A robot builder wants a wrist-axis servo motor from us: 750 W, with the pinion on its shaft, a holding brake and a resolver. They build about 2,000 robots a year with three in each wrist, so plan for 6,000. Rated torque is 2.4 N m at 3,000 rpm, peak 7.2 N m, top speed 5,000 rpm. With the power off it has to hold 2 N m. It should run 20,000 hours at rated load without being opened, in 40 °C air, with gear oil in front and dust and splashes behind.

The gearcase exists. It has a flat mounting face, a 66 mm bore 22 mm deep with a 1 mm chamfer, and four M6 threads on a 100 mm circle. We bring the seal. The wheel wants a 12-tooth pinion: normal module 0.7, 20° pressure angle, profile shift +0.5, 20° left-hand helix. The wheel is 12 mm wide and centred 49 mm in front of the face. An oil baffle with a 21 mm hole sits 28 to 38 mm in front, and the shaft should run in it with 0.5 to 1.5 mm of gap all round. Behind the face the arm leaves 100 mm square by 155 mm deep, and on the cable side 65 mm from the shaft's axis, loose leads not counted. Keep it under 3.5 kg, since the arm carries all three.

Their drive gives three phases at up to 200 V and 24 V for the brake, which can sag by 10%. It reads the resolver (7 V, 10 kHz) through a nine-pin D-sub and has an input for PTC thermistors. We have our own toolroom and lines, so tools are fine if they pay back within two years. Aim for a factory cost of 280 euros.

## Design

**What the pinion does to the motor**

The pitch radius is 0.7 × 12 / (2 cos 20°) = 4.47 mm. At 7.2 N m the teeth therefore see 1,610 N round, 590 N along the shaft and about 1,730 N across it. At rated torque it is a third of that. The cross force acts 49 mm in front of the flange, and the helix pushes both ways, because the axis reverses. This overhang decides the shaft and the bearings.

**Main choices**

| Question | Chosen | Alternative | Why it loses |
|---|---|---|---|
| Pinion | Cut on the shaft | Bored pinion, pressed on | The root is only 7.9 mm across. A 5 mm seat leaves 1.4 mm under the teeth, and torsion alone is 16 × 7,200 / (π × 5³) = 293 MPa |
| Front bearing | 6304 | 6204 | About 16,000 h, under the 20,000 |
| Brake | Between stator and rear bearing | Behind the rear bearing | The span drops from 106 to about 76 mm; the rear load rises from 273 to 381 N, and a 6001 lasts 13,000 h |
| Winding | Twelve separate teeth | One-piece ring, needle wound | A 2.5 mm needle lane over the coil's 8.7 mm depth takes 22 of some 60 mm² per slot |
| Middle of the body | Extrusion between two end castings | One deep casting | Even 0.7° of draft over 98 mm is 1.2 mm a side, on a 3 mm wall |
| End castings | Die-cast | Milled from plate | The front bracket fills a block of 0.8 kg and weighs about 0.2 kg; the cost aim rules that out |

**Shaft, bearings and the baffle**

The front bearing sits close behind the seal, to keep the overhang short. At rated torque it carries 577 × (1 + 50.5/106.5) = 850 N. With 235 N along the shaft, preload included, the equivalent load is 0.56 × 850 + 2 × 235 = 946 N. That gives (16,800/946)³ million turns, or 31,000 h at 3,000 rpm. The rear 6001 carries 273 N and lasts about 36,000 h (C 5.1 kN). The 6304 is held both ways: its outer ring between a shoulder and a screwed retainer, its inner ring between a shoulder and a circlip. The 6001 floats on a wave washer.

The seal runs on a 15 mm track. At peak torque the bending stress behind that track is 1,730 × 40 × 32 / (π × 15³) = about 210 MPa. Behind the teeth the hob needs a run-out, so the shaft has a smooth relief of 11 mm radius with a 7.85 mm waist. Just behind the waist, where it is 8.05 mm thick, it sees about 300 MPa (1,730 N × 9 mm on 51 mm³). Torsion and the helix's moment make that about 360, which calls for a case-hardened nose in 16MnCr5; its case bears 600.

The baffle wants a larger diameter than the seal, and a solid one would stop both the hob and the seal. So a separate 19 mm collar goes on last, over the teeth. It leaves 1 mm all round in the baffle.

The nose tilts under load, by an estimated 6 to 7 mrad at peak. The flanks are therefore crowned by about 0.04 mm, which keeps the load off their ends at rated torque; at peak it still moves toward the collar.

**Torque inside an 80 mm body**

The stator is 74 mm outside and 42 in the bore, with a 35 mm stack. Each tooth is wound in the open with 54 turns of 0.67 mm wire, 19 mm² of copper in a 30 mm² coil side. Tongues and grooves close the twelve into a ring, and two pegged rings hold them until the frame is shrunk on. A 3 mm key clocks the stator and takes the torque if the fit relaxes when hot.

Ten magnets sit on a keyed, laminated core under a 0.2 mm stainless sleeve. At 5,000 rpm each 9 g magnet pulls outward with about 46 N, which puts about 11 MPa in the sleeve. The air gap is 0.5 mm, so turned spigots on both castings centre the rotor in the frame.

I estimate 3.7 A at rated torque. Copper loss is then 3 × 3.7² × 1.12 Ω = 46 W with the winding cold, and about 66 W at 130 °C. The voltage between lines at 5,000 rpm is 0.65/√3 × 524 = 197 V with the magnets hot, and more when they are cold, so the drive must weaken the field near top speed.

**Corners for the M6 screws**

The mounting screws lie 35.4 mm from the axis in both directions. The body has 14 mm corner notches, which give their heads and the driver a straight way in. Four M3 tie screws run through the frame's lobes and clamp the castings together.

**Holding with the power off**

Six springs of 54 N press an armature on a friction disc, against a fixed plate. With two faces at 23.2 mm mean radius, a friction of 0.28 holds 4.2 N m. With 0.17 and the gap worn to 0.24 mm, it is 313 × 2 × 0.0232 × 0.17 = 2.5 N m. The coil takes 24/45 = 0.53 A to release it. Hot and at 21.6 V I estimate 345 N of pull over the worn gap, against 313 N of spring.

Three spacers set the 0.12 mm gap, so the brake is built and gauged on the bench. Its 29 mm bore lets the 28 mm rear bearing through.

**Pieces and how they are made**

| Pieces | Material | Process and what it asks |
|---|---|---|
| Front bracket, rear housing | A380 | Die-cast with draft; seats turned |
| Stator frame | 6063-T6 | Extruded with keyway and tie holes; bored, painted |
| Shaft | 16MnCr5 | Turned, hobbed in two passes for the crown, nose hardened, seats ground |
| Collar | 42CrMo4 | Turned, bore ground |
| Tooth and rotor laminations | M270-35A | Stamped, bonded |
| Tooth caps, retaining rings, outlet cover | PBT-GF30 V0 | Moulded; gates kept clear of neighbours |
| Slot liners | PET film | Die-cut, hot-folded |
| Balancing rings; magnet sleeve | Brass; 304 | Turned; cut from tube and honed |
| Brake body, hub | Sintered steel | Pressed close to shape; body's poles ground |
| Armature, fixed plate | S235 | Blanked, ground flat |
| Friction disc | Bakelite (phenolic) | Moulded, faced, hexagon broached |
| Brake spacers | 11SMnPb30 | Turned; length ground |
| Bearing retainer | S355 | Blanked |
| Brake springs; connection board | Spring steel; FR4 | Coiled with closed ends; etched in four layers |
| Resolver cap | 6061-T6 | Turned; slots milled |
| Outlet gasket, cable sleeve | NBR | Die-cut; moulded |

Bearings, seals, magnets, resolver, wire, thermistors, fasteners, cables and plugs are bought.

**Leads and sealing**

The phases are soldered to a ring-shaped board that sits on the teeth's end caps and joins their pins. The earth core has its own screw in the frame. Three thermistors in series, one for each phase, have their own pair of cores. The power cable leaves under a gasketed cover on top, and a tie inside takes its pull. The brake wires leave through sealant in the rear housing, and the resolver lead through a grommet in the cap.

A 75 × 3 O-ring seals the flange. The double-lip shaft seal is fluororubber for the hot oil; it runs at 3.9 m/s at top speed.

**Order of assembly, and service**

1. Wind the teeth, close the ring, solder the board, varnish, and shrink on the frame.
2. Build and balance the rotor, and fit the brake hub and rear bearing.
3. Build the brake and screw it into the rear housing.
4. Press the front bracket, with its bearing, on the shaft; then fit circlip, seal and collar.
5. Guide the stator over the rotor. Add the rear housing with 24 V on the brake, so the disc can find its hub, and tighten the tie screws.
6. Fit the resolver and turn its cap to set the commutation. Then fit cover, plugs and flange O-ring.

The resolver can be reached from outside. The power cable is soldered inside, so changing it means taking the rear housing off. A new shaft seal means pulling the collar, which is a workshop job.

**Check against the brief**

| Target | Verdict |
|---|---|
| 750 W; 2.4 N m rated, 7.2 peak | To be tested |
| 5,000 rpm on 200 V | To be tested; little voltage is left for torque there. Whether their drive can weaken the field is still to be asked; if not, the coils need fewer turns |
| Hold 2 N m | Met with a worn gap as long as friction stays above 0.14; the disc's friction is to be tested |
| Release at 24 V less 10% | To be tested; about 10% margin |
| 20,000 h | Bearings' fatigue life met, 31,000 h or more; their grease, the teeth and the seal to be tested |
| Gearcase, wheel and baffle | Sizes met: boss 66 × 18.5 mm, teeth from 42.8 to 56 mm over the wheel's 43 to 55, 1 mm gap in the baffle. The boss's tolerance isn't in the model yet and must be matched to the bore's |
| 100 mm square, 155 deep, 65 on the cable side | Met: 90, 137 and 54.5 mm |
| 3.5 kg | Met: about 3.0 kg |
| Oil, dust and splashes; 40 °C air | To be tested; first the winding's temperature must be worked out, with the iron's loss and the brake's 13 W on top of the copper's |
| Resolver on a nine-pin D-sub; PTC input | Met: three pairs to the plug, three PTCs in series |
| 280 euros; tools paid back in two years | Not costed; castings, extrusion, stampings and sintered brake parts serve it, but parts, labour and tools must be reckoned at 6,000 a year |

The weakest spot is the pinion's flanks. I estimate 1,450 MPa at rated torque against a lasting 1,500, and 2,400 at peak against 2,400, so a stall at peak torque has no reserve. Both stay open: the load's shift toward the collar must be worked in, and then the lead relieved further there or the buyer asked for a wider wheel and the pinion's teeth lengthened to match. The flanks are polished after hardening, not honed, so distortion stays in them. The PET liners have no reserve above the thermistors' 130 °C, so either a film of a higher heat class or 120 °C thermistors must come in before release.

design.py (build123d, millimetres) builds the pieces and their assembly, and ends with product, the parts list, where each made piece names the folder of its shop programs. Its other words: bodies: what moves as one, the first standing still; joins: how the copies of a body hold; joints: a tree, each at 0 in the pose drawn; after: joints that move first; stops: copies that meet at the end of a range; springs: their two ends; cables: drawn only; order: each copy with the way it comes from, and how far; show: about six seconds of the product at work; stands: false if it is held, hung or bolted down; mounted: what a wall, door or bench holds; part_of: the larger machine; in_place: wound, tied or threaded where it sits; yearly: how many are made in a year; spec: the ratings, loads, sizes and flows of such a product; drives: what moves each axis; tolerances: datums, sizes and fits that matter, by piece. Part 1 of 3:

FILE: design.py
"""Wrist-axis servo motor of a robot: 750 W, 12 teeth and 10 poles, with holding brake, resolver and helical pinion."""

import math

from build123d import *

# The motor's own frame: z runs along the shaft toward the pinion from the flange face, y points to the cable outlet.

# ---- Outside
FRAME_W, FLAT_W, NOTCH_R, EDGE_R = 80, 52, 6.5, 2.5
FLANGE_W, FLANGE_T, FLANGE_CUT, FLANGE_EDGE = 90, 8, 7.2, 0.4
MOUNT_PCD, MOUNT_HOLE = 100, 7  # four M6 screws into the gearcase
BOSS_D, BOSS_L, BOSS_ROOT_R, FLARE_SLOPE = 66, 18.5, 0.8, 7
GROOVE_OD, GROOVE_W, GROOVE_DEEP, ORING_ID, ORING_CORD = 83.5, 4, 2.3, 75, 3  # face groove; the O-ring 75 x 3 is stretched into it and squeezed 23%
STEP_L, FRAME_L, HOUSING_L = 9, 51, 47
TOP_W, EAR_T, CHANNEL_FLOOR, CHANNEL_R = 35, 5, 32, 4
TIE_X, TIE_Y, TIE_HOLE = 22, 36, 3.6
CAP_D, Z_CAP_END = 32, -135.5
Z_FRAME = -FLANGE_T - STEP_L
Z_HOUSING = Z_FRAME - FRAME_L
TIES = [(x, y) for y in (TIE_Y, -TIE_Y) for x in (-TIE_X, TIE_X)]

# ---- Castings: stock, draft and what is inside them
STOCK, DRAFT_SHORT, DRAFT_LONG, DRAFT_CORE, DRAFT_POCKET = 0.5, 1.5, 0.7, 1.5, 2.5
FRONT_SPIGOT_D, FRONT_SPIGOT_L, FRONT_ROOM_D = 72, 2, 68.5
REAR_SPIGOT_L, REAR_ROOM_D, SPIGOT_W, SPIGOT_PLAY = 2, 70, 46, 0.01  # each spigot is two arcs, SPIGOT_W wide, a close fit in an H7 seat
FRONT_SWELL, REAR_SWELL = 0.05, 0.01  # the frame's seats grow by this once it is shrunk on the stator
SIDE_ROOM_W, SIDE_ROOM_H, SIDE_ROOM_R = 74, 46, 3
FRONT_HUB_D, BOSS_POCKET_D, BOSS_POCKET_L, BOSS_RIB_W, BOSS_RIB_R, BOSS_WALL, Z_FRONT_ROOM = 56, 62.8, 9, 5.4, 35, 3, -6.5
SCALLOP_AT, SCALLOP_D, HUB_CORE_ID, HUB_CORE_OD, HUB_RIB_W, HUB_RIBS = (15.2, 32.5), 9, 35, 50.2, 2.5, 6
END_WALL, PAD_D, PAD_H, PAD_EDGE, HUB_D, RIB_W = 4, 55, 2, 0.3, 40, 7
NOTCH_W, NOTCH_L, NOTCH_FLARE = 11, 5.5, 0.5  # way for the cores, under the outlet cover
EARTH_R, EARTH_ANGLE, EARTH_POCKET_D, EARTH_POCKET_L = 40.4, 31, 7.2, 7  # the earth screw is in the frame's rear face
M3_CLEAR, M2_5_CLEAR, LEAD_IN = 3.4, 2.9, 0.4
TIE_TAP, SHORT_TAP, PLATE_TAP, OUTLET_TAP = 9.5, 7.5, 8, 4.6  # depths of the threads, all blind
M3, M2_5 = (3, 0.5, 1.95), (2.5, 0.45, 1.15)  # diameter, pitch, and how much deeper the drill's point goes
DOWEL_D, DOWEL_L, DOWEL_IN, DOWEL_PLAY = 2, 6, 4, 0.1  # ISO 8752 spring pins, driven DOWEL_IN deep, clock retainer, rear housing and brake
DOWEL_SEAT, DOWEL_SOCKET = DOWEL_IN + 1, DOWEL_L - DOWEL_IN + 1  # depths of its own hole, and of the hole that goes over it
FRAME_DOWEL, RETAINER_DOWEL, BRAKE_DOWEL = (17, -36.7), (0, 31), (18.5, 0)

# ---- Bearings and seal: bore, outside
FRONT_BEARING, REAR_BEARING, SEAL = (20, 52, 15), (12, 28, 8), (15, 30, 7)  # 6304, for the overhung pinion; 6001, which passes through the brake; DIN 3760 AS
FRONT_RACE_D, REAR_RACE_D, BEARING_GRIP = 30.3, 17.1, 0.005  # journals k5, housings H7
Z_FRONT_BEARING, Z_REAR_BEARING, Z_SEAL = -9, -112, 11  # their rear faces
SEAL_WEB_D, BEARING_STOP_D, BEARING_RELIEF = 28.5, 45, 3  # the opened circlip and the press tube for the inner ring pass the web
RETAINER_D, RETAINER_PLAY, RETAINER_RECESS, RETAINER_T, RETAINER_PCD = 65, 0.2, 1.5, 2, 58
RETAINER_ANGLES = [side + turn for side in (0, 180) for turn in (-29, 29)]  # the screws' low heads lie between two coils' end turns, and the side bays take the driver
Z_RETAINER_SEAT = Z_FRONT_BEARING + 0.15  # the outer ring, up to 0.12 under width, stands proud, so the retainer always clamps it
WAVE_OD, WAVE_ID, WAVE_T, WAVE_H = 27.6, 23, 0.3, 1.4
PILOT_D, PILOT_PLAY, PILOT_END_PLAY = 32, 0.04, 0.3  # brake and resolver cap are centred on either side of the rear bearing

# ---- Stator
TEETH, POLES, LAYERS, LAYER_T = 12, 10, 100, 0.35
STACK_L = LAYERS * LAYER_T
Z_STACK_FRONT = -21
Z_STACK = Z_STACK_FRONT - STACK_L
STATOR_D, STATOR_BORE, STATOR_GRIP = 74, 42, 0.1  # the frame is shrunk on; at 100 C it outgrows a 110 C stack by 0.06
BACK_NOTCH, STATOR_KEY, STATOR_KEY_ANGLE, FRAME_KEYWAY = (3, 1.6), (3, 28), 195, (3.2, 1.5)  # the key clocks the stator, and takes its torque however hot the frame is
BOND = 0.04  # play on the diameter of a bonded seat
TOOTH_W, YOKE_X, SHOE_X, SHOE_TIP, TONGUE = 6.6, 32.2, 22.8, (21.6, 4.4), 0.8
PEG_D, PEG_HOLE, PEG_L, CAP_PEG_R = 1.5, 1.6, 3, 33.4  # the hole lies in the yoke, so the tooth's body is solid
RING_OD, RING_ID, RING_T, RING_PEG = 73.8, 69.8, 1.5, (1.4, 2.9)  # the bore leaves 0.6 for the gate's vestige on each cap's foot
RING_AF = 72.8  # across two flats, on which the ring's own gates lie 0.6 clear of the frame
LINER_T, LINER_R, LINER_LAP, LINER_LIP, LINER_END = 0.25, 0.3, 2, 0.6, 22.3  # it laps each cap by LINER_LAP, which is the creepage to the iron
SADDLE_R, SADDLE_WALL, CAP_FOOT = 1.2, 1.2, (1.6, 4)
SADDLE_H = LINER_LAP + SADDLE_R
INNER_CHEEK, OUTER_CHEEK = (2, 6), (1, 11, 8.4)  # thickness and height; thickness, width and height
COIL_X, COIL_BUILD, WIRE_D = (23.1, 31.8), (2.3, 4.55), 0.67
PIN_D, PIN_L, PIN_IN, PIN_AT = 0.8, 8, 3, (22, 2.2)  # two terminal pins are bonded in each rear cap
TOOTH_ANGLES = [360 / TEETH * (k + 0.5) for k in range(TEETH)]
BOARD_OD, BOARD_ID, BOARD_T, PIN_HOLE, CORE_HOLE = 67, 40, 1.6, 1.2, 1.4
Z_BOARD = Z_STACK - OUTER_CHEEK[2] - BOARD_T
PHASE_Y, PHASE_PITCH = 28, 4.6
SENSOR_D, SENSOR_L, SENSOR_R, SENSOR_H, SENSOR_TILT, SENSOR_LANE = 3, 10, 26, 5.3, 4, 35.2
SENSOR_ANGLES = (30, 270, 150)  # a thermistor between the end turns of two coils of U, of V and of W

# ---- Rotor
ROTOR_D, SLEEVE_T, CORE_AF, MAGNET_W, BALANCE_T = 41, 0.2, 33, 10, 2.5
CORE_SEAT_D, CORE_BORE, RING_GRIP, KEY_GRIP = 22, 22.1, 0.05, 0.02  # keyways in the shaft are P9
MAGNET_L, MAGNET_PLAY = STACK_L - 0.5, 0.05  # the rings clamp the core, not the magnets; adhesive fills the play under the sleeve
CORE_KEY, HUB_KEY = (6, 32, 3.5, 2.8), (5, 10, 3, 2.3)  # DIN 6885 A: width, length, depth in shaft, depth in hub
SHOULDER_D, NECK_D, HUB_SEAT_D, RESOLVER_SEAT_D, SEAT_PLAY = 27, 20, 16, 6, 0.02
RESOLVER_FLAT, RESOLVER_FLAT_L = 2.5, 10  # from the axis; it lies in line with the keys, so the resolver is clocked to the magnets
Z_JOURNAL_END, JOURNAL_FILLET, Z_NECK = 9, 2, -61.8
FRONT_CLIP = (19, 1.2, 4, 2.6, 2, 4, 3.6)  # DIN 471: groove, thickness, lug, back, plier hole, lug width, gap
CORE_CLIP = (21, 1.2, 4.2, 2.8, 2, 4, 3.6)
HUB_CLIP = (15.2, 1, 3.7, 2.2, 1.7, 3.4, 3.3)

# ---- Pinion, which is cut on the solid shaft, and collar
MODULE, PINION_TEETH, HELIX, SHIFT, BACKLASH, PRESSURE_ANGLE = 0.7, 12, -20, 0.5, 0.04, 20  # left hand
PINION_D, PINION_L, PINION_NECK_L, PINION_CHAMFER, CENTRE_D = 10.8, 14.5, 1, 0.5, 3.6
CROWN, CROWN_AT = 0.04, 10  # the flanks fall away toward the collar, so they bear in the middle when the nose bends
CROWN_TANGENT = 4.5  # the hob cuts the crown as two straight leads, which touch it this far on either side of its crest
COLLAR_D, COLLAR_L, COLLAR_MOUTH, COLLAR_GRIP, Z_COLLAR = 19, 16, 11, 0.02, 25
RELIEF_R, RELIEF_END_R, CONE_ANGLE = 11, 1.25, 30  # behind the teeth the shaft rises on the hob's radius into a cone, under the collar
Z_RELIEF = Z_COLLAR + COLLAR_L + PINION_NECK_L / 2
Z_TIP = Z_COLLAR + COLLAR_L + PINION_NECK_L + PINION_L
PITCH_R = MODULE * PINION_TEETH / math.cos(math.radians(HELIX)) / 2
ROOT_R, TIP_R = PITCH_R - MODULE * (1.25 - SHIFT), PINION_D / 2

# ---- Brake: a unit that is built, gauged and tested on the bench
BRAKE_D, BRAKE_BORE, BRAKE_L, BRAKE_PILOT_L, Z_BRAKE = 66, 29, 20, 1.5, -102
COIL_ID, COIL_OD, COIL_DEEP = 40.6, 52, 16
BRAKE_PCD, BRAKE_ANGLES, SPACER_ANGLES, SPRING_ANGLES = 59, (0, 120, 240), (60, 180, 300), (40, 80, 160, 200, 280, 320)
SPRING_D, SPRING_WIRE, SPRING_COILS, SPRING_FREE, SPRING_FITTED, SPRING_POCKET = 5, 1, 10, 19.4, 16, 5.3  # 54 N each
AIR_GAP, ARMATURE_T, PLATE_T, PLATE_D, PLATE_HOLE, HEAD_WAY = 0.12, 3.8, 2.8, 68, 3, 6.2
DISC_D, DISC_T, LINING_ID, DISC_RELIEF, DISC_BOSS_D, DISC_BOSS_H = 53, 2.6, 39, 0.5, 38, 3
SPACER_D, SPACER_BORE, SPACER_PLAY, SPACER_SEAT_D, SPACER_SEAT_L = 5, 2.7, 0.1, 4, 1.5
HUB_AF, HUB_R, HUB_L, HUB_PLAY, HUB_CHAMFER, HUB_LAND, Z_HUB = 29, 3, 11, 0.08, 0.6, 0.2, -77.3
LEAD_HOLE, LEAD_ANGLE, LEAD_Z = 3.6, 146, 10
SPACER_L = AIR_GAP + ARMATURE_T + DISC_T
Z_POLE = Z_BRAKE + BRAKE_L
Z_PLATE = Z_POLE + SPACER_L

# ---- Resolver and its cap's flange
RESOLVER_D, RESOLVER_BORE, RESOLVER_ROTOR_D, RESOLVER_L, RESOLVER_GRIP, Z_RESOLVER = 26.5, 15, 14.4, 12, 0.03, -127.5
SET_SCREW_L, SET_SCREW_BACK, SET_SCREW_IN = 12, 3.5, 1  # it enters a hole in the resolver's case
CAP_FLANGE_D, CAP_FLANGE_T, CAP_SPIGOT_L, CAP_PCD, CAP_SLOT_SPAN, CAP_ROOM_D, CAP_WALL = 53, 6, 2, 44, 12, 25, 1.5
CAP_RING_ID, CAP_RING_CORD, CAP_GROOVE_W, CAP_GROOVE_DEEP = 34, 1.5, 2.1, 1.15  # O-ring 34 x 1.5, squeezed 23%
GROMMET_AT, GROMMET_HOLE, GROMMET_NECK, GROMMET_OD, GROMMET_RIM, SIGNAL_D = (0, -7.9), 5.6, 6, 9, 1.5, 4  # the neck is squeezed 20% on the lead
LEAD_STOP_D, LEAD_STOP_L = 6.5, 2.5  # crimped on the resolver lead inside the cap; it can't pass the hole
Z_PAD = Z_HOUSING - HOUSING_L - PAD_H

# ---- Cable outlet
OUTLET_W, OUTLET_FRONT_W, OUTLET_TOP_W, OUTLET_L, OUTLET_H, OUTLET_EAVES, Z_OUTLET = 27.5, 24.6, 21.5, 19.5, 14.8, 9.3, -57
OUTLET_WALL, OUTLET_ROOF, OUTLET_DRAFT, OUTLET_BAY = 1.8, 1.5, 1, (6, 10)
OUTLET_SCREW, OUTLET_SEAT, OUTLET_RECESS, OUTLET_HOLE, FOOT_D, HEEL_L = (11, 14.7), 6.1, 5.8, 2.9, 4.8, 1.9
GASKET_T, GASKET_GAP = 2, 1.5
BED_Y, BED_MARGIN, BED_R = 39.7, 0.25, 3  # the gasket's bed is milled in frame and rear housing, at one height over their seats
CABLE_D, CABLE_H, BUSH_D, BUSH_L, BUSH_HOLE, BUSH_NECK_D, BUSH_BEAD_D = 8.5, 7.6, 12, 3.5, 10.2, 10.6, 11.4  # the sleeve's neck is squeezed 19% on the cable
STOP_TIE_AT, JACKET_END = 5.7, 7.5  # a tie inside the cover takes the pull on the cable
CORE_D, FINE_D, GREY_D = 1.7, 1, 1.4
EXIT_X, EXIT_Z, EXIT_HOLE, SEALANT_D = -34.8, -75, 4, 5.6  # where the brake wires leave

# ---- Plugs and dressing of the leads, placed in the product's frame
PLUG_W, PLUG_H, PLUG_L, PLUG_PITCH, PLUG_COLUMNS = 21, 11.5, 19, 3.8, 5
DSUB_PLATE, DSUB_SHELL, DSUB_HOLES, DSUB_PITCH = (30.8, 12.5), (17.7, 9.1, 6), 25, (2.77, 2.84)  # DE-9, IEC 60807
SHRINK_L, SHRINK_STEP, TIE_BUNDLE = 23, 13, 10
PLUG_PLACE = Plane((36.4, 120.6, 69.5), x_dir=(0.92, -0.36, -0.17), z_dir=(0.22, 0.82, -0.55))
DSUB_PLACE = Plane((68.8, 155.2, 13.2), x_dir=(0.6, -0.72, -0.35), z_dir=(-0.03, -0.46, 0.895))
SHRINK_PLACE = Plane((49.6, 88.4, 71.4), z_dir=(-0.43, 0.84, 0.33))
TIE_PLACE = Plane((46.9, 36.6, 82.2), x_dir=(0.58, -0.77, -0.27), z_dir=(0.54, 0.61, -0.58))

UP = (Align.CENTER, Align.CENTER, Align.MIN)
DOWN = (Align.CENTER, Align.CENTER, Align.MAX)


def polar(radius, angle):
    return radius * math.cos(math.radians(angle)), radius * math.sin(math.radians(angle))


def turned(point, angle):
    """A corner (x, y) or (x, y, radius), turned about the origin."""
    c, s = polar(1, angle)
    return (point[0] * c - point[1] * s, point[0] * s + point[1] * c, *point[2:])


def mirrored(half):
    """A closed outline from its half on the +x side."""
    return [*half, *((-p[0], *p[1:]) for p in reversed(half))]


def outline(corners):
    """A face through corners (x, y), or (x, y, radius) where they are rounded."""
    twice_area = sum(a[0] * b[1] - a[1] * b[0] for a, b in zip(corners, [*corners[1:], corners[0]]))
    with BuildSketch(mode=Mode.PRIVATE) as sketch:
        Polygon(*[p[:2] for p in corners[:: 1 if twice_area > 0 else -1]], align=None)
        for x, y, radius in (p for p in corners if len(p) == 3):
            fillet(sketch.vertices().sort_by_distance((x, y, 0))[0], radius)
    return sketch.sketch.face()


def section(corners):
    """A half section (r, z), to be revolved about z."""
    return Plane.XZ * outline(corners)


def ring(outer, inner, length, edge=0.0):
    """The half section of a ring that stands on z = 0, its edges chamfered."""
    a, b = inner / 2, outer / 2
    if not edge:
        return [(a, 0), (b, 0), (b, length), (a, length)]
    return [(a + edge, 0), (b - edge, 0), (b, edge), (b, length - edge), (b - edge, length), (a + edge, length), (a, length - edge), (a, edge)]


def room_outline(diameter):
    """The inside of both castings: round, with a bay in each side flat."""
    x, y, r = SIDE_ROOM_W / 2, SIDE_ROOM_H / 2, diameter / 2
    with BuildSketch(mode=Mode.PRIVATE) as sketch:
        Circle(r)
        RectangleRounded(2 * x, 2 * y, SIDE_ROOM_R)
        fillet(sketch.vertices().filter_by(lambda v: abs(math.hypot(v.X, v.Y) - r) < 0.01 and abs(abs(v.Y) - y) < 0.01), SIDE_ROOM_R)
    return sketch.sketch.face()


def tapped_hole(depth, thread=M3, sink=0.3):
    """The half section of a blind tapped hole, from its mouth at z = 0 down to the drill's point."""
    d, pitch, further = thread
    r, core = d / 2, (d - pitch) / 2
    return [(r + 0.3, 0), (r, -sink), (r, -depth), (core, -depth), (core, core * math.tan(math.radians(20)) - depth - further), (0, -depth - further)]


def tapped(places, depth, up=1, thread=M3):
    """Cuts such holes into the part that is being built."""
    with Locations(*places):
        add(Solid.revolve(section([(0, 0), *((r, up * z) for r, z in tapped_hole(depth, thread))]), 360, Axis.Z), mode=Mode.SUBTRACT)


def dowel_hole(place, d, depth, up=1):
    """Cuts a blind hole that ends in the drill's point."""
    with Locations(place):
        add(Solid.revolve(section([(0, 0), (d / 2, 0), (d / 2, -up * depth), (0, -up * (depth + 0.3 * d))]), 360, Axis.Z), mode=Mode.SUBTRACT)


def gasket_bed():
    """Cuts the flat under the outlet cover into frame or rear housing, whose origins both lie in their joint."""
    with Locations(Location((0, BED_Y, Z_OUTLET - OUTLET_L / 2 - Z_HOUSING), (-90, 0, 0))):
        add(Solid.extrude(outline(BED_OUTLINE), (0, 0, 1)), mode=Mode.SUBTRACT)


BED_OUTLINE = mirrored([(OUTLET_W / 2 + BED_MARGIN, side * (OUTLET_L / 2 + BED_MARGIN), BED_R) for side in (-1, 1)])
BODY_OUTLINE = [turned(p, 90 * k) for k in range(4) for p in ((FRAME_W / 2, FLAT_W / 2, EDGE_R), (FLAT_W / 2, FLAT_W / 2, NOTCH_R), (FLAT_W / 2, FRAME_W / 2, EDGE_R))]
FLANGE_OUTLINE = [turned(p, 90 * k) for k in range(4) for p in ((FLANGE_W / 2, FLANGE_W / 2 - FLANGE_CUT), (FLANGE_W / 2 - FLANGE_CUT, FLANGE_W / 2))]

# ======================================================================== housing
Z_BEARING_STOP = Z_FRONT_BEARING + FRONT_BEARING[2]
Z_SPIGOT = Z_FRAME - FRONT_SPIGOT_L
# Turned faces of the front bracket as (r, z), each from the end that it is cut from
BOSS_FACE = [(BOSS_D / 2 - 0.5, BOSS_L), (BOSS_D / 2, BOSS_L - 0.5), (BOSS_D / 2, 0, BOSS_ROOT_R)]
SEAL_SEAT = [(SEAL[1] / 2 + 0.6, BOSS_L), (SEAL[1] / 2, BOSS_L - 0.8), (SEAL[1] / 2, Z_SEAL), (SEAL_WEB_D / 2, Z_SEAL), (SEAL_WEB_D / 2, Z_BEARING_STOP + BEARING_RELIEF - 1)]
FRONT_SEAT = [(FRONT_BEARING[1] / 2 + 0.5, Z_RETAINER_SEAT), (FRONT_BEARING[1] / 2, Z_RETAINER_SEAT + 0.5), (FRONT_BEARING[1] / 2, Z_BEARING_STOP), (BEARING_STOP_D / 2, Z_BEARING_STOP), (BEARING_STOP_D / 2, Z_BEARING_STOP + BEARING_RELIEF)]
FRONT_SPIGOT_R = (FRONT_SPIGOT_D + FRONT_SWELL - SPIGOT_PLAY) / 2
FRONT_SPIGOT = [(FRONT_SPIGOT_R - LEAD_IN, Z_SPIGOT), (FRONT_SPIGOT_R, Z_SPIGOT + LEAD_IN), (FRONT_SPIGOT_R, Z_FRAME)]
RETAINER_SEAT_D = RETAINER_D + RETAINER_PLAY


def front_outside():
    """The front bracket as cast, before its hollows. The die parts at the back of the flange."""
    flare = STEP_L * math.tan(math.radians(DRAFT_SHORT))
    with BuildPart(mode=Mode.PRIVATE) as casting:
        extrude(Plane.XY.offset(-FLANGE_T) * outline(FLANGE_OUTLINE), FLANGE_T + STOCK, taper=DRAFT_SHORT)
        with BuildSketch(Plane.XY.offset(-FLANGE_T)):
            add(outline(BODY_OUTLINE))
            offset(amount=flare)
        extrude(amount=-STEP_L - STOCK, taper=DRAFT_SHORT)
        fillet(casting.faces().filter_by(Plane.XY).sort_by_distance((FLANGE_W / 2 - 1, 0, -FLANGE_T))[0].inner_wires()[0].edges(), 1.5)
        with BuildSketch(Plane.XY.offset(Z_FRAME - STOCK)):
            Circle(FRONT_SPIGOT_D / 2 + STOCK + 0.1)
            Rectangle(SPIGOT_W, FRAME_W, mode=Mode.INTERSECT)
        extrude(amount=-FRONT_SPIGOT_L, taper=3)
        r, groove = BOSS_D / 2 + STOCK, (GROOVE_OD - GROOVE_W) / 2
        foot = r + 0.4
        sunk = (groove - foot) * math.tan(math.radians(FLARE_SLOPE))
        revolve(section([(0, -sunk), (groove, -sunk), (groove + 0.2, STOCK), (0, STOCK)]), Axis.Z, mode=Mode.SUBTRACT)
        revolve(section([(0, -sunk), (groove, -sunk), (foot, 0, 0.5), (r - 0.1, BOSS_L + STOCK), (0, BOSS_L + STOCK)]), Axis.Z)
    return casting.part


def front_hollows():
    """What the die's cores form in the front bracket."""
    floor, mouth = Z_FRONT_BEARING - STOCK, Z_SPIGOT - STOCK
    ledge = Z_RETAINER_SEAT - RETAINER_RECESS
    seal, web, stop, seat, recess = (d / 2 - STOCK for d in (SEAL[1], SEAL_WEB_D, BEARING_STOP_D, FRONT_BEARING[1], RETAINER_SEAT_D))
    relief = Z_BEARING_STOP + BEARING_RELIEF - STOCK
    with BuildPart(mode=Mode.PRIVATE) as cores:
        with BuildSketch(Plane.XY.offset(mouth)):
            add(room_outline(FRONT_ROOM_D + 0.6))
            with GridLocations(2 * SCALLOP_AT[0], 2 * SCALLOP_AT[1], 2, 2):  # they thin the lobes beside the tie screws
                Circle(SCALLOP_D / 2)
        extrude(amount=Z_FRONT_ROOM - mouth, taper=DRAFT_POCKET)
        fillet(cores.faces().sort_by(Axis.Z)[-1].edges(), 1)
        with BuildSketch(Plane.XY.offset(Z_FRONT_ROOM)):
            Circle(BOSS_POCKET_D / 2)
        extrude(amount=BOSS_POCKET_L, taper=DRAFT_POCKET)
        fillet(cores.edges(Select.LAST).filter_by(GeomType.CIRCLE), 0.8)
        with BuildSketch(Plane.XY.offset(ledge)) as hub:  # bearing hub, with six ribs that centre the retainer and take its screws and dowel
            Circle(FRONT_HUB_D / 2)
            for angle in (*RETAINER_ANGLES[:2], 90):
                RectangleRounded(2 * BOSS_RIB_R, BOSS_RIB_W, 1, rotation=angle)
            fillet(hub.vertices().filter_by(lambda v: abs(math.hypot(v.X, v.Y) - FRONT_HUB_D / 2) < 0.01 and abs(v.Y) > 0.01), 1.5)
        extrude(amount=Z_FRONT_ROOM + BOSS_POCKET_L + 1 - ledge, taper=-DRAFT_POCKET, mode=Mode.SUBTRACT)
        fillet(cores.edges(Select.NEW), 0.6)
        revolve(section([(0, ledge), (recess + 0.1, ledge), (recess, floor), (0, floor)]), Axis.Z)
        with BuildSketch(Plane.XY.offset(Z_BEARING_STOP - 1)) as pockets:  # pockets thin the hub round the seal; the bearing stops on the ribs between them
            Circle(HUB_CORE_OD / 2)
            Circle(HUB_CORE_ID / 2, mode=Mode.SUBTRACT)
            with PolarLocations(HUB_CORE_ID / 2, HUB_RIBS):
                Rectangle(HUB_CORE_ID / 2, HUB_RIB_W, mode=Mode.SUBTRACT)
            fillet(pockets.vertices(), 1.6)
        extrude(amount=BOSS_L - BOSS_WALL - Z_BEARING_STOP + 1, taper=DRAFT_POCKET)
        fillet(cores.faces().group_by(Axis.Z)[-1].edges(), 1)
        revolve(section([(0, floor), (seat + 0.15, floor), (seat - 0.25, Z_BEARING_STOP - STOCK), (stop, Z_BEARING_STOP - STOCK), (stop - 0.2, relief, 0.6), (web - 0.2, relief),
                         (web, Z_SEAL + STOCK), (seal - 0.3, Z_SEAL + STOCK), (seal + 0.1, BOSS_L + STOCK), (0, BOSS_L + STOCK)]), Axis.Z)
        outer, inner, bottom = GROOVE_OD / 2 - 0.2, GROOVE_OD / 2 - GROOVE_W + 0.2, STOCK / 2 - GROOVE_DEEP
        revolve(section([(inner, 2 * STOCK), (inner + 0.2, bottom, 0.5), (outer - 0.2, bottom, 0.5), (outer, 2 * STOCK)]), Axis.Z)
    return cores.part


def make_front_bracket():
    far, top, floor = FLANGE_W, BOSS_L + 2, Z_FRONT_BEARING - 2
    with BuildPart() as bracket:
        add(front_outside())
        add(front_hollows(), mode=Mode.SUBTRACT)
        revolve(section([(0, BOSS_L), *BOSS_FACE, (far, 0), (far, top), (0, top)]), Axis.Z, mode=Mode.SUBTRACT)
        chamfer(bracket.faces().filter_by(Plane.XY).sort_by_distance((MOUNT_PCD / 2 - 6, 0, 0))[0].outer_wire().edges(), FLANGE_EDGE)
        revolve(section([(0, BOSS_L), *SEAL_SEAT, (0, SEAL_SEAT[-1][1])]), Axis.Z, mode=Mode.SUBTRACT)
        revolve(section([(0, floor), (RETAINER_SEAT_D / 2, floor), (RETAINER_SEAT_D / 2, Z_RETAINER_SEAT), *FRONT_SEAT, (0, FRONT_SEAT[-1][1])]), Axis.Z, mode=Mode.SUBTRACT)
        revolve(section([(0, Z_SPIGOT), *FRONT_SPIGOT, (far, Z_FRAME), (far, Z_SPIGOT - 2), (0, Z_SPIGOT - 2)]), Axis.Z, mode=Mode.SUBTRACT)
        with BuildSketch():
            Circle(GROOVE_OD / 2)
            Circle(GROOVE_OD / 2 - GROOVE_W, mode=Mode.SUBTRACT)
        extrude(amount=-GROOVE_DEEP, mode=Mode.SUBTRACT)
        with PolarLocations(MOUNT_PCD / 2, 4, 45):
            CounterSinkHole(MOUNT_HOLE / 2, MOUNT_HOLE / 2 + 0.5, FLANGE_T + 2, 90)
        tapped([(x, y, Z_FRAME) for x, y in TIES], TIE_TAP, up=-1)
        tapped([(*polar(RETAINER_PCD / 2, a), Z_RETAINER_SEAT) for a in RETAINER_ANGLES], SHORT_TAP, up=-1, thread=M2_5)
        dowel_hole((*RETAINER_DOWEL, Z_RETAINER_SEAT), DOWEL_D, DOWEL_SEAT, up=-1)
    return bracket.part


EARTH_AT = polar(EARTH_R, EARTH_ANGLE)
Z_STATOR_STOP = Z_STACK_FRONT + RING_T - Z_HOUSING
FRAME_BORE = [(STATOR_D / 2 + LEAD_IN, 0), (STATOR_D / 2, LEAD_IN), (STATOR_D / 2, Z_STATOR_STOP), (FRONT_SPIGOT_D / 2, Z_STATOR_STOP), (FRONT_SPIGOT_D / 2, FRAME_L - LEAD_IN), (FRONT_SPIGOT_D / 2 + LEAD_IN, FRAME_L)]
KEYWAY_OUTLINE = [turned((x, y * FRAME_KEYWAY[0] / 2), STATOR_KEY_ANGLE) for x, y in ((0, -1), (STATOR_D / 2 + FRAME_KEYWAY[1], -1), (STATOR_D / 2 + FRAME_KEYWAY[1], 1), (0, 1))]


def make_stator_frame():
    with BuildPart() as frame:
        extrude(outline(BODY_OUTLINE), FRAME_L)
        extrude(outline(KEYWAY_OUTLINE), FRAME_L, mode=Mode.SUBTRACT)
        revolve(section([(0, 0), *FRAME_BORE, (0, FRAME_L)]), Axis.Z, mode=Mode.SUBTRACT)
        with Locations(*[(x, y, FRAME_L) for x, y in TIES]):
            Hole(TIE_HOLE / 2)
        tapped([(*EARTH_AT, 0)], SHORT_TAP, up=-1)
        dowel_hole((*FRAME_DOWEL, 0), DOWEL_D, DOWEL_SEAT, up=-1)
        gasket_bed()
    return frame.part


# The rear housing's origin is the middle of the face that meets the frame
HUB_TOP, PAD_FACE = Z_BRAKE - Z_HOUSING, Z_PAD - Z_HOUSING
REAR_SPIGOT_R = (STATOR_D + REAR_SWELL - SPIGOT_PLAY) / 2
REAR_SPIGOT = [(REAR_SPIGOT_R - LEAD_IN, REAR_SPIGOT_L), (REAR_SPIGOT_R, REAR_SPIGOT_L - LEAD_IN), (REAR_SPIGOT_R, 0)]
BRAKE_STEP, WASHER_STEP, CAP_STEP = HUB_TOP - BRAKE_PILOT_L - PILOT_END_PLAY, Z_REAR_BEARING - WAVE_H - Z_HOUSING, PAD_FACE + CAP_SPIGOT_L + PILOT_END_PLAY
REAR_SEAT = [(PILOT_D / 2 + LEAD_IN, HUB_TOP), (PILOT_D / 2, HUB_TOP - LEAD_IN), (PILOT_D / 2, BRAKE_STEP), (REAR_BEARING[1] / 2 + LEAD_IN, BRAKE_STEP),
             (REAR_BEARING[1] / 2, BRAKE_STEP - LEAD_IN), (REAR_BEARING[1] / 2, WASHER_STEP), (WAVE_ID / 2, WASHER_STEP)]
CAP_SEAT = [(PILOT_D / 2 + LEAD_IN, PAD_FACE), (PILOT_D / 2, PAD_FACE + LEAD_IN), (PILOT_D / 2, CAP_STEP), (WAVE_ID / 2, CAP_STEP)]
PAD_CHAMFER = [(PAD_D / 2 - PAD_EDGE, PAD_FACE), (PAD_D / 2 + PAD_EDGE, PAD_FACE + 2 * PAD_EDGE)]  # it runs out of the pad's cast rim
BRAKE_SEAT_D = BRAKE_D + 1
OUTLET_TAPS = [(side * OUTLET_SCREW[0], Z_OUTLET - OUTLET_SCREW[1] - Z_HOUSING) for side in (-1, 1)]


def rear_outside():
    """The rear housing as cast, before its hollows. The die parts at its open end."""
    channel = [(TOP_W / 2, FRAME_W), (TOP_W / 2, CHANNEL_FLOOR, CHANNEL_R), (FRAME_W / 2, CHANNEL_FLOOR), (FRAME_W / 2, FRAME_W)]
    with BuildPart(mode=Mode.PRIVATE) as casting:
        with BuildSketch(Plane.XY.offset(STOCK)):
            add(outline(BODY_OUTLINE))
        extrude(amount=-HOUSING_L - STOCK, taper=DRAFT_LONG)
        with BuildSketch(Plane.XY.offset(-EAR_T)):
            for sx, sy in ((1, 1), (-1, 1), (1, -1), (-1, -1)):
                add(outline([(sx * p[0], sy * p[1], *p[2:]) for p in channel]))
        extrude(amount=-HOUSING_L, taper=-DRAFT_LONG, mode=Mode.SUBTRACT)
        with BuildSketch(Plane.XY.offset(STOCK)):
            Circle(STATOR_D / 2 + STOCK + 0.1)
            Rectangle(SPIGOT_W, FRAME_W, mode=Mode.INTERSECT)
        extrude(amount=REAR_SPIGOT_L, taper=3)
        with BuildSketch(Plane.XY.offset(-HOUSING_L)):  # pad for the resolver cap
            Circle(PAD_D / 2 + 0.4)
        extrude(amount=-PAD_H - STOCK, taper=10)
        with BuildSketch(Plane.XY.offset(CAP_STEP - STOCK)):
            Circle(PILOT_D / 2 - STOCK)
        extrude(amount=PAD_FACE - CAP_STEP, taper=-3, mode=Mode.SUBTRACT)
    return casting.part


def rear_hollows():
    """What the die's core forms in the rear housing."""
    mouth, floor, top, seat = REAR_SPIGOT_L + STOCK, END_WALL - HOUSING_L, HUB_TOP + STOCK, REAR_BEARING[1] / 2 - STOCK
    with BuildPart(mode=Mode.PRIVATE) as core:
        extrude(Plane.XY.offset(mouth) * room_outline(REAR_ROOM_D), floor - mouth, taper=DRAFT_CORE)
        with BuildSketch(Plane.XY.offset(top)) as hub:  # bearing hub, with three ribs that carry the brake
            Circle(HUB_D / 2)
            for angle in BRAKE_ANGLES:
                Rectangle(FRAME_W / 2, RIB_W, rotation=angle, align=(Align.MIN, Align.CENTER))
            fillet(hub.vertices().filter_by(lambda v: abs(math.hypot(v.X, v.Y) - HUB_D / 2) < 0.01), 2)
        extrude(amount=floor - top - 1, taper=-3, mode=Mode.SUBTRACT)
        fillet(core.faces().group_by(Axis.Z)[0].edges(), 1)
        with BuildSketch(Plane.XY.offset(mouth)):  # room for the earth screw's head
            with Locations(EARTH_AT):
                Circle(EARTH_POCKET_D / 2)
        extrude(amount=-EARTH_POCKET_L - mouth, taper=DRAFT_CORE)
        with BuildSketch(Plane.XZ.offset(-REAR_ROOM_D / 2 + 3)):
            add(outline(mirrored([(NOTCH_W / 2 + NOTCH_FLARE, mouth), (NOTCH_W / 2, -NOTCH_L, 1)])))
        extrude(amount=-10)
        pilot, web = PILOT_D / 2 - STOCK, WAVE_ID / 2 - STOCK
        revolve(section([(0, top), (pilot + 0.1, top), (pilot, BRAKE_STEP + STOCK), (seat + 0.15, BRAKE_STEP + STOCK), (seat - 0.15, WASHER_STEP + STOCK), (web + 0.1, WASHER_STEP + STOCK),
                         (web, CAP_STEP - STOCK), (0, CAP_STEP - STOCK)]), Axis.Z)
    return core.part


def make_rear_housing():
    far, top = FRAME_W, REAR_SPIGOT_L + 2
    with BuildPart() as housing:
        add(rear_outside())
        add(rear_hollows(), mode=Mode.SUBTRACT)
        revolve(section([(0, REAR_SPIGOT_L), *REAR_SPIGOT, (far, 0), (far, top), (0, top)]), Axis.Z, mode=Mode.SUBTRACT)
        revolve(section([(0, HUB_TOP + 2), (BRAKE_SEAT_D / 2, HUB_TOP + 2), (BRAKE_SEAT_D / 2, HUB_TOP), *REAR_SEAT, *reversed(CAP_SEAT), *PAD_CHAMFER, (PAD_CHAMFER[-1][0], PAD_FACE - 2), (0, PAD_FACE - 2)]), Axis.Z, mode=Mode.SUBTRACT)
        with Locations(*TIES):
            Cylinder(M3_CLEAR / 2, EAR_T + 1, align=DOWN, mode=Mode.SUBTRACT)
        tapped([(*polar(BRAKE_PCD / 2, a), HUB_TOP) for a in BRAKE_ANGLES], SHORT_TAP)
        tapped([(*polar(CAP_PCD / 2, a), PAD_FACE) for a in BRAKE_ANGLES], SHORT_TAP, up=-1)
        for place in ((*FRAME_DOWEL, 0), (*BRAKE_DOWEL, HUB_TOP)):
            dowel_hole(place, DOWEL_D + DOWEL_PLAY, DOWEL_SOCKET)
        gasket_bed()
        tapped([Location((x, BED_Y, z), (-90, 0, 0)) for x, z in OUTLET_TAPS], OUTLET_TAP, thread=M2_5)
        with BuildSketch(Plane.XZ.offset(-CHANNEL_FLOOR)):
            with Locations((EXIT_X, EXIT_Z - Z_HOUSING)):
                Circle(EXIT_HOLE / 2)
        extrude(amount=CHANNEL_FLOOR - SIDE_ROOM_H / 2 + SIDE_ROOM_R, mode=Mode.SUBTRACT)
    return housing.part


# The cap's origin is the middle of the face that bears on the housing
CAP_END = Z_CAP_END - Z_PAD
PILOT_R = (PILOT_D - PILOT_PLAY) / 2
CAP_FRONT = [(PILOT_R - 0.3, CAP_SPIGOT_L), (PILOT_R, CAP_SPIGOT_L - 0.3), (PILOT_R, 0), (CAP_FLANGE_D / 2 - 0.3, 0), (CAP_FLANGE_D / 2, -0.3)]
CAP_BACK = [(CAP_D / 2 - 0.5, CAP_END), (CAP_D / 2, CAP_END + 0.5), (CAP_D / 2, -CAP_FLANGE_T, 0.6), (CAP_FLANGE_D / 2 - 0.3, -CAP_FLANGE_T), (CAP_FLANGE_D / 2, 0.3 - CAP_FLANGE_T)]
CAP_BORE = [(RESOLVER_D / 2 + 0.3, CAP_SPIGOT_L), ((RESOLVER_D - RESOLVER_GRIP) / 2, CAP_SPIGOT_L - 0.3), ((RESOLVER_D - RESOLVER_GRIP) / 2, Z_RESOLVER - Z_PAD), (CAP_ROOM_D / 2, Z_RESOLVER - Z_PAD), (CAP_ROOM_D / 2, CAP_END + CAP_WALL)]


def make_resolver_cap():
    with BuildPart() as cap:
        revolve(section([(0, CAP_END), *CAP_BACK, *reversed(CAP_FRONT), *CAP_BORE, (0, CAP_END + CAP_WALL)]), Axis.Z)
        revolve(Pos(0, 0, -CAP_GROOVE_DEEP) * section(ring(CAP_RING_ID + 2 * CAP_GROOVE_W, CAP_RING_ID, CAP_GROOVE_DEEP)), Axis.Z, mode=Mode.SUBTRACT)
        with BuildSketch(Plane.YZ):
            with Locations((0, -SET_SCREW_BACK)):
                Circle(M3[0] / 2)
        extrude(amount=-CAP_FLANGE_D, mode=Mode.SUBTRACT)
        with BuildSketch():  # the slots trim what the keys, the flat and the dowel leave of the commutation angle
            for angle in BRAKE_ANGLES:
                with BuildLine(mode=Mode.PRIVATE) as middle:
                    CenterArc((0, 0), CAP_PCD / 2, angle - CAP_SLOT_SPAN / 2, CAP_SLOT_SPAN)
                SlotArc(middle.wire(), M3_CLEAR)
        extrude(amount=-CAP_FLANGE_T, mode=Mode.SUBTRACT)
        with Locations((*GROMMET_AT, CAP_END)):
            Cylinder(GROMMET_HOLE / 2, CAP_WALL, align=UP, mode=Mode.SUBTRACT)
    return cap.part


def make_bearing_retainer():
    with BuildPart() as retainer:
        with BuildSketch():
            Circle(RETAINER_D / 2)
            Circle(BEARING_STOP_D / 2, mode=Mode.SUBTRACT)
            with Locations(*[polar(RETAINER_PCD / 2, a) for a in RETAINER_ANGLES]):
                Circle(M2_5_CLEAR / 2, mode=Mode.SUBTRACT)
            with Locations((RETAINER_DOWEL[0], RETAINER_DOWEL[1] + 2)):
                SlotCenterToCenter(4, DOWEL_D + DOWEL_PLAY, rotation=90, mode=Mode.SUBTRACT)
        extrude(amount=RETAINER_T)
    return retainer.part


# ======================================================================== cable outlet
# The cover's origin is the middle of its front edge on the motor's top; y runs to the rear, z up
OUTLET_PLAN = mirrored([(OUTLET_FRONT_W / 2, 0, 1), (OUTLET_W / 2, 4, 4), (OUTLET_W / 2, OUTLET_L, 3)])
OUTLET_SCREWS = [(side * OUTLET_SCREW[0], OUTLET_SCREW[1]) for side in (-1, 1)]


def outlet_gable(inset):
    """The cover's cross-section, with its sloping eaves."""
    top, eaves = OUTLET_H - inset * OUTLET_ROOF / OUTLET_WALL, OUTLET_EAVES - inset / 3
    return Plane.XZ.offset(1) * outline(mirrored([(OUTLET_W, 0), (OUTLET_W, eaves - 2), (OUTLET_W / 2 + 1 - inset, eaves - 2), (OUTLET_TOP_W / 2 - inset * 0.6, top, 1)]))


def outlet_outside():
    with BuildPart(mode=Mode.PRIVATE) as body:
        extrude(Plane.XY.offset(GASKET_GAP) * outline(OUTLET_PLAN), OUTLET_H, taper=OUTLET_DRAFT)
        extrude(outlet_gable(0), OUTLET_L + 2, dir=(0, 1, 0), mode=Mode.INTERSECT)
        fillet(body.faces().sort_by(Axis.Z)[-1].edges().filter_by(Axis.X), 0.6)
        with BuildSketch(Plane.XY.offset(OUTLET_SEAT)):
            with Locations(*[(1.25 * x, y) for x, y in OUTLET_SCREWS]):
                SlotCenterToCenter(OUTLET_SCREW[0] / 2, OUTLET_RECESS)
        extrude(amount=OUTLET_H, taper=-OUTLET_DRAFT, mode=Mode.SUBTRACT)
        with BuildSketch(Plane.XY.offset(GASKET_GAP)):  # feet that limit the gasket's squeeze; their heels hold the cover's nose down
            with Locations(*[(x, y + HEEL_L / 2) for x, y in OUTLET_SCREWS]):
                SlotCenterToCenter(HEEL_L, FOOT_D, rotation=90)
        extrude(amount=-GASKET_GAP, taper=3)
    return body.part


def outlet_room():
    side, front = OUTLET_W / 2 - OUTLET_WALL, OUTLET_FRONT_W / 2 - OUTLET_WALL * 0.7
    plan = [(front, OUTLET_WALL, 0.8), (side, 4.5, 2), (side, OUTLET_BAY[1], 0.8), (*OUTLET_BAY, 2), (OUTLET_BAY[0], OUTLET_L - OUTLET_WALL, 0.8)]
    with BuildPart(mode=Mode.PRIVATE) as room:
        extrude(Plane.XY.offset(GASKET_GAP) * outline(mirrored(plan)), OUTLET_H - GASKET_GAP - 1, taper=OUTLET_DRAFT)
        extrude(outlet_gable(OUTLET_WALL), OUTLET_L + 2, dir=(0, 1, 0), mode=Mode.INTERSECT)
    return room.part


def make_outlet_cover():
    with BuildPart() as cover:
        add(outlet_outside())
        add(outlet_room(), mode=Mode.SUBTRACT)
        with Locations(*OUTLET_SCREWS):
            Cylinder(OUTLET_HOLE / 2, OUTLET_SEAT, align=UP, mode=Mode.SUBTRACT)
        with BuildSketch(Plane.XZ):
            with Locations((0, CABLE_H)):
                Circle(BUSH_HOLE / 2)
        extrude(amount=-2 * OUTLET_WALL, mode=Mode.SUBTRACT)
    return cover.part


GASKET_TONGUE = (OUTLET_SCREW[0] - FOOT_D / 2 - 0.2, OUTLET_SCREW[1] - FOOT_D / 2 - 0.3)
GASKET_OUTLINE = mirrored([(OUTLET_FRONT_W / 2 - 0.1, 0.1, 1), (OUTLET_W / 2 - 0.1, 4, 4), (OUTLET_W / 2 - 0.1, GASKET_TONGUE[1], 1), (*GASKET_TONGUE, 2), (GASKET_TONGUE[0], OUTLET_L - 0.1, 1)])
GASKET_WINDOW = mirrored([(NOTCH_W / 2, OUTLET_BAY[1], 1), (NOTCH_W / 2, OUTLET_L - 3.2, 1)])


def make_outlet_gasket():
    with BuildPart() as gasket:
        extrude(outline(GASKET_OUTLINE), GASKET_T)
        extrude(outline(GASKET_WINDOW), GASKET_T, mode=Mode.SUBTRACT)
    return gasket.part


def make_cable_sleeve():
    bore, neck, bead = CABLE_D / 2, BUSH_NECK_D / 2, -OUTLET_WALL - 1.8
    with BuildPart() as sleeve:
        revolve(section([(bore, BUSH_L), (bore + 0.8, BUSH_L), (BUSH_D / 2, BUSH_L - 1.2, 1), (BUSH_D / 2, 0), (neck, 0), (neck, -OUTLET_WALL),
                         (BUSH_BEAD_D / 2, -OUTLET_WALL), (BUSH_BEAD_D / 2, -OUTLET_WALL - 0.5), (BUSH_HOLE / 2 - 0.1, bead), (bore, bead)]), Axis.Z)
    return sleeve.part


# ======================================================================== stator
# A tooth and what sits on it point along +x from the motor's axis
HALF_PITCH = 180 / TEETH
YOKE_R = YOKE_X / math.cos(math.radians(HALF_PITCH))
BACK_R = (STATOR_D + STATOR_GRIP) / 2


def tooth_side(side):
    """One flank of a tooth from the bore to the back: the +y flank has the tongue, the other the groove."""
    middle, half = (YOKE_R + BACK_R) / 2, TOOTH_W / 2
    shoe = [(math.sqrt((STATOR_BORE / 2) ** 2 - SHOE_TIP[1] ** 2), SHOE_TIP[1]), SHOE_TIP, (SHOE_X, half), (YOKE_X, half)]
    joint = [(YOKE_R, 0), (middle - 1.1, 0), (middle, TONGUE), (middle + 1.1, 0), (BACK_R, 0)]
    return [(x, side * y) for x, y in shoe] + [turned(p, side * HALF_PITCH) for p in joint]


def make_tooth_lamination():
    tongue, groove = tooth_side(1), tooth_side(-1)
    with BuildPart() as lamination:
        with BuildSketch():
            with BuildLine():
                Polyline(*groove)
                ThreePointArc(groove[-1], (BACK_R, 0), tongue[-1])
                Polyline(*reversed(tongue))
                ThreePointArc(tongue[0], (STATOR_BORE / 2, 0), groove[0])
            make_face()
            with Locations((CAP_PEG_R, 0)):
                Circle(PEG_HOLE / 2, mode=Mode.SUBTRACT)
            with Locations((BACK_R, 0)):  # for the rings' pegs and the key
                Rectangle(2 * BACK_NOTCH[1], BACK_NOTCH[0], mode=Mode.SUBTRACT)
        extrude(amount=LAYER_T, dir=(0, 0, 1))
    return lamination.part


PINS = [(PIN_AT[0], side * PIN_AT[1]) for side in (-1, 1)]


def make_tooth_cap():
    """Its first LINER_LAP of height continue the tooth's flanks, so the liners lie on it."""
    front, flank = STATOR_BORE / 2, TOOTH_W / 2
    cheek = [(front, SHOE_TIP[1]), SHOE_TIP, (SHOE_X, flank), (front + INNER_CHEEK[0], flank - 0.1)]
    with BuildPart() as cap:
        with BuildSketch(Plane.YZ.offset(SHOE_X - 0.5)):
            add(outline(mirrored([(flank, 0), (flank, SADDLE_H, SADDLE_R)])))
        extrude(amount=YOKE_X - SHOE_X + 1)
        extrude(outline([*cheek, *((x, -y) for x, y in reversed(cheek))]), INNER_CHEEK[1], taper=0.6)
        with BuildSketch():
            with Locations((YOKE_X + OUTER_CHEEK[0] / 2, 0)):
                Rectangle(*OUTER_CHEEK[:2])
        extrude(amount=OUTER_CHEEK[2], taper=0.6)
        with BuildSketch():
            with Locations((YOKE_X + OUTER_CHEEK[0] / 2, 0)):
                Rectangle(*CAP_FOOT, align=(Align.MIN, Align.CENTER))
        extrude(amount=RING_T, taper=0.6)
        with BuildSketch():
            with Locations(((front + INNER_CHEEK[0] + YOKE_X) / 2, 0)):
                RectangleRounded(YOKE_X - front - INNER_CHEEK[0], TOOTH_W - 2 * SADDLE_WALL, 0.5)
        extrude(amount=SADDLE_H - SADDLE_WALL, taper=2, mode=Mode.SUBTRACT)
        with Locations((CAP_PEG_R, 0)):
            Cone(PEG_D / 2 - 0.1, PEG_D / 2, PEG_L, align=DOWN)
        with Locations(*[(x, y, INNER_CHEEK[1]) for x, y in PINS]):
            Cylinder((PIN_D + BOND) / 2, PIN_IN, align=DOWN, mode=Mode.SUBTRACT)
    return cap.part


# The liner's outer face runs over shoe, tooth and yoke, and back along the middle of the slot, where it parts the coil from its neighbour
SHOE_SLOPE = math.degrees(math.atan2(SHOE_TIP[1] - TOOTH_W / 2, SHOE_X - SHOE_TIP[0]))

LINER_HEADINGS = [-SHOE_SLOPE, 0, 90, 180 + HALF_PITCH]
LINER_PATH = [tuple(a - b for a, b in zip(SHOE_TIP, polar(LINER_LIP, -SHOE_SLOPE))), (SHOE_X, TOOTH_W / 2), (YOKE_X, TOOTH_W / 2),
              *((x, x * math.tan(math.radians(HALF_PITCH)) - 0.03) for x in (YOKE_X, LINER_END))]
LINER_L = STACK_L + 2 * LINER_LAP


def make_slot_liner():
    outer, inner = [], []
    for (x, y), before, after in zip(LINER_PATH, [LINER_HEADINGS[0], *LINER_HEADINGS], [*LINER_HEADINGS, LINER_HEADINGS[-1]]):
        dx, dy = polar(LINER_T / math.cos(math.radians(after - before) / 2), 90 + (before + after) / 2)
        outer.append((x, y) if before == after else (x, y, LINER_R + LINER_T))
        inner.append((x + dx, y + dy) if before == after else (x + dx, y + dy, LINER_R))
    with BuildPart() as liner:
        extrude(outline([*outer, *reversed(inner)]), LINER_L / 2, both=True)
    return liner.part


def make_stator_coil():
    """The 54 turns are drawn as one body"""
    width, length, wrap = TOOTH_W + 2 * LINER_T, STACK_L + 2 * SADDLE_H, -STACK_L / 2 - INNER_CHEEK[1]
    with BuildPart() as coil:
        for x, build in zip(COIL_X, COIL_BUILD):
            with BuildSketch(Plane.YZ.offset(x)):
                RectangleRounded(width + 2 * build, length + 2 * build, SADDLE_R + build)
        loft(ruled=True)
        with BuildSketch(Plane.YZ.offset(COIL_X[0])):
            RectangleRounded(width, length, SADDLE_R)
        extrude(amount=COIL_X[1] - COIL_X[0], mode=Mode.SUBTRACT)
        for x, y in PINS:  # the winder wraps start and finish round the terminal pins
            with BuildSketch(Plane((x + PIN_D / 2 + WIRE_D / 2, y, wrap - WIRE_D), z_dir=(2, 0, 1))):
                Circle(WIRE_D / 2)
            extrude(amount=4)
            with Locations((x, y, wrap)):
                Cylinder(PIN_D / 2 + WIRE_D, 3 * WIRE_D, align=DOWN)
                Cylinder(PIN_D / 2, 3 * WIRE_D, align=DOWN, mode=Mode.SUBTRACT)
    return coil.part


def make_terminal_pin():
    with BuildPart() as pin:
        Cylinder(PIN_D / 2, PIN_L, align=UP)
        chamfer(pin.edges().filter_by(GeomType.CIRCLE), 0.25)
    return pin.part


def make_retaining_ring():
    with BuildPart() as retaining:
        with BuildSketch():
            Circle(RING_OD / 2)
            Rectangle(FRAME_W, RING_AF, mode=Mode.INTERSECT)
            Circle(RING_ID / 2, mode=Mode.SUBTRACT)
        extrude(amount=RING_T)
        chamfer(retaining.faces().sort_by(Axis.Z)[-1].outer_wire().edges(), 0.3)
        with BuildSketch():
            with PolarLocations(BACK_R - BACK_NOTCH[1] + RING_PEG[0] / 2, TEETH, HALF_PITCH):
                Rectangle(*RING_PEG)
        extrude(amount=-PEG_L, taper=1.5)
    return retaining.part


COIL_PADS = [[turned(pin, angle) for pin in PINS] for angle in TOOTH_ANGLES]
PHASE_PADS = {phase: (side * PHASE_PITCH, PHASE_Y) for phase, side in (("U", 1), ("V", 0), ("W", -1))}


def make_connection_board():
    with BuildPart() as board:
        with BuildSketch():
            Circle(BOARD_OD / 2)
            Circle(BOARD_ID / 2, mode=Mode.SUBTRACT)
            for hole, pads in ((PIN_HOLE, sum(COIL_PADS, [])), (CORE_HOLE, PHASE_PADS.values())):
                with Locations(*pads):
                    Circle(hole / 2, mode=Mode.SUBTRACT)
        extrude(amount=BOARD_T)
    return board.part


def make_thermistor():
    """The bead in its double sleeve."""
    with BuildPart() as thermistor:
        Cylinder(SENSOR_D / 2, SENSOR_L, align=UP)
        fillet(thermistor.faces().sort_by(Axis.Z)[0].edges(), 1)
    return thermistor.part


# ======================================================================== rotor
Z_CORE_STOP = Z_STACK_FRONT + BALANCE_T
Z_CORE_END = Z_STACK - BALANCE_T
Z_TAIL_END = Z_RESOLVER + 0.3  # short of the resolver rotor's face, so that the end washer clamps it
# The shaft's steps from its shoulder to the tail: diameter, and where it ends
TAIL_STEPS = [(SHOULDER_D, Z_CORE_STOP), (CORE_SEAT_D + RING_GRIP, Z_NECK), (NECK_D, Z_HUB + HUB_L), (HUB_SEAT_D - SEAT_PLAY, Z_REAR_BEARING + REAR_BEARING[2]),
              (REAR_BEARING[0] + BEARING_GRIP, Z_RESOLVER + RESOLVER_L), (RESOLVER_SEAT_D - SEAT_PLAY, Z_TAIL_END)]
# From the shoulder to the tip, as (r, z). Peak torque bends it by 210 MPa at the fillet, 130 at the collar's edge and 310 in the smooth relief; the case bears 600
JOURNAL_R, TRACK_R, WAIST_R = (FRONT_BEARING[0] + BEARING_GRIP) / 2, (SEAL[0] + COLLAR_GRIP) / 2, ROOT_R - 0.02
JOURNAL = [(SHOULDER_D / 2, Z_FRONT_BEARING - LEAD_IN), (SHOULDER_D / 2 - LEAD_IN, Z_FRONT_BEARING), (JOURNAL_R, Z_FRONT_BEARING), (JOURNAL_R, Z_JOURNAL_END - LEAD_IN), (JOURNAL_R - LEAD_IN, Z_JOURNAL_END)]


def on_cone(r):
    """The point at that radius of the cone, which leads the seal on and stops the collar."""
    return r, Z_RELIEF - RELIEF_R * math.tan(math.radians(CONE_ANGLE / 2)) - (r - WAIST_R) / math.tan(math.radians(CONE_ANGLE))


TRACK = [(TRACK_R, Z_JOURNAL_END, JOURNAL_FILLET), on_cone(TRACK_R)]
TOOTH_ENDS = [(WAIST_R, Z_RELIEF + RELIEF_END_R, RELIEF_END_R), (TIP_R, Z_RELIEF + RELIEF_END_R)]
PINION = [(TIP_R, Z_TIP - PINION_CHAMFER), (TIP_R - PINION_CHAMFER, Z_TIP)]
TIP_CENTRE = [(CENTRE_D / 2, Z_TIP), (0, Z_TIP - CENTRE_D / 2 * math.sqrt(3))]
# Grooves: diameter, rear flank, width. Three for circlips, and a grinding relief at each bearing's shoulder
NOSE_GROOVES = [(FRONT_CLIP[0], Z_BEARING_STOP, 1.3), (FRONT_BEARING[0] - 0.5, Z_FRONT_BEARING, 1.5)]
TAIL_GROOVES = [(REAR_BEARING[0] - 0.5, Z_REAR_BEARING + REAR_BEARING[2] - 1.5, 1.5), (HUB_CLIP[0], Z_HUB - 1.1, 1.1), (CORE_CLIP[0], Z_CORE_END - 1.3, 1.3)]
KEYWAYS = [(CORE_KEY, CORE_SEAT_D, Z_STACK + STACK_L / 2), (HUB_KEY, HUB_SEAT_D, Z_HUB + HUB_L / 2)]  # key, seat, middle
TAIL_CENTRE = [(r, Z_TAIL_END - z) for r, z in tapped_hole(SHORT_TAP, sink=0.3 * math.sqrt(3))]  # DIN 332 D, M3


def stepped(steps):
    """(r, z) along a row of steps toward the tail. Each has a lead-in."""
    points = []
    for (d, z), after in zip(steps, [*steps[1:], None]):
        points += [(d / 2, z + LEAD_IN), (d / 2 - LEAD_IN, z)] + ([(after[0] / 2, z)] if after else [])
    return points


def tooth_gap(relief):
    """The section of one involute gap of the pinion, square to the axis, on +x."""
    normal = math.radians(PRESSURE_ANGLE)
    pressure = math.atan(math.tan(normal) / math.cos(math.radians(HELIX)))
    base = PITCH_R * math.cos(pressure)
    at_base = (math.pi / 2 + 2 * SHIFT * math.tan(normal)) / PINION_TEETH - (BACKLASH / 2 + relief) / PITCH_R + math.tan(pressure) - pressure
    flank = [(r, 180 / PINION_TEETH - math.degrees(at_base - math.tan(math.acos(base / r)) + math.acos(base / r))) for r in (base, (base + TIP_R) / 2, TIP_R + 0.05)]
    left, right = ([polar(r, side * half) for r, half in flank] for side in (1, -1))
    with BuildSketch(mode=Mode.PRIVATE) as gap:
        with BuildLine():
            ThreePointArc(left[0], (ROOT_R, 0), right[0])
            ThreePointArc(*right)
            Polyline(right[-1], (TIP_R + 0.5, 0), left[-1])
            ThreePointArc(*reversed(left))
        make_face()
    return gap.sketch.face()


def helical_gap():
    """One gap from the relief to beyond the tip, with its crown."""
    twist = math.degrees(math.tan(math.radians(HELIX)) / PITCH_R)  # degrees for each mm
    with BuildPart(mode=Mode.PRIVATE) as gap:
        for along in range(0, math.ceil(Z_TIP - Z_RELIEF) + 2, 2):
            with BuildSketch(Plane.XY.offset(Z_RELIEF + along).rotated((0, 0, twist * along))):
                add(tooth_gap(CROWN * (along / CROWN_AT - 1) ** 2))
        loft()
    return gap.part


def make_shaft():
    with BuildPart() as shaft:
        revolve(section([*reversed(TAIL_CENTRE), *reversed(stepped(TAIL_STEPS)), *JOURNAL, *TRACK, (*on_cone(WAIST_R), RELIEF_R), *TOOTH_ENDS, *PINION, *TIP_CENTRE]), Axis.Z)
        with PolarLocations(0, PINION_TEETH, 180 / PINION_TEETH):
            add(helical_gap(), mode=Mode.SUBTRACT)
        for d, z, width in NOSE_GROOVES + TAIL_GROOVES:
            revolve(Pos(0, 0, z) * section(ring(d + 3, d, width)), Axis.Z, mode=Mode.SUBTRACT)
        for (width, length, depth, _), seat, middle in KEYWAYS:
            with BuildSketch(Plane.YZ.offset(seat / 2 - depth)):
                with Locations((0, middle)):
                    SlotOverall(length, width - KEY_GRIP, rotation=90)
            extrude(amount=depth + 1, mode=Mode.SUBTRACT)
        with Locations((RESOLVER_FLAT, 0, Z_TAIL_END)):
            Box(1, RESOLVER_SEAT_D, RESOLVER_FLAT_L, align=(Align.MIN, Align.CENTER, Align.MIN), mode=Mode.SUBTRACT)
    return shaft.part
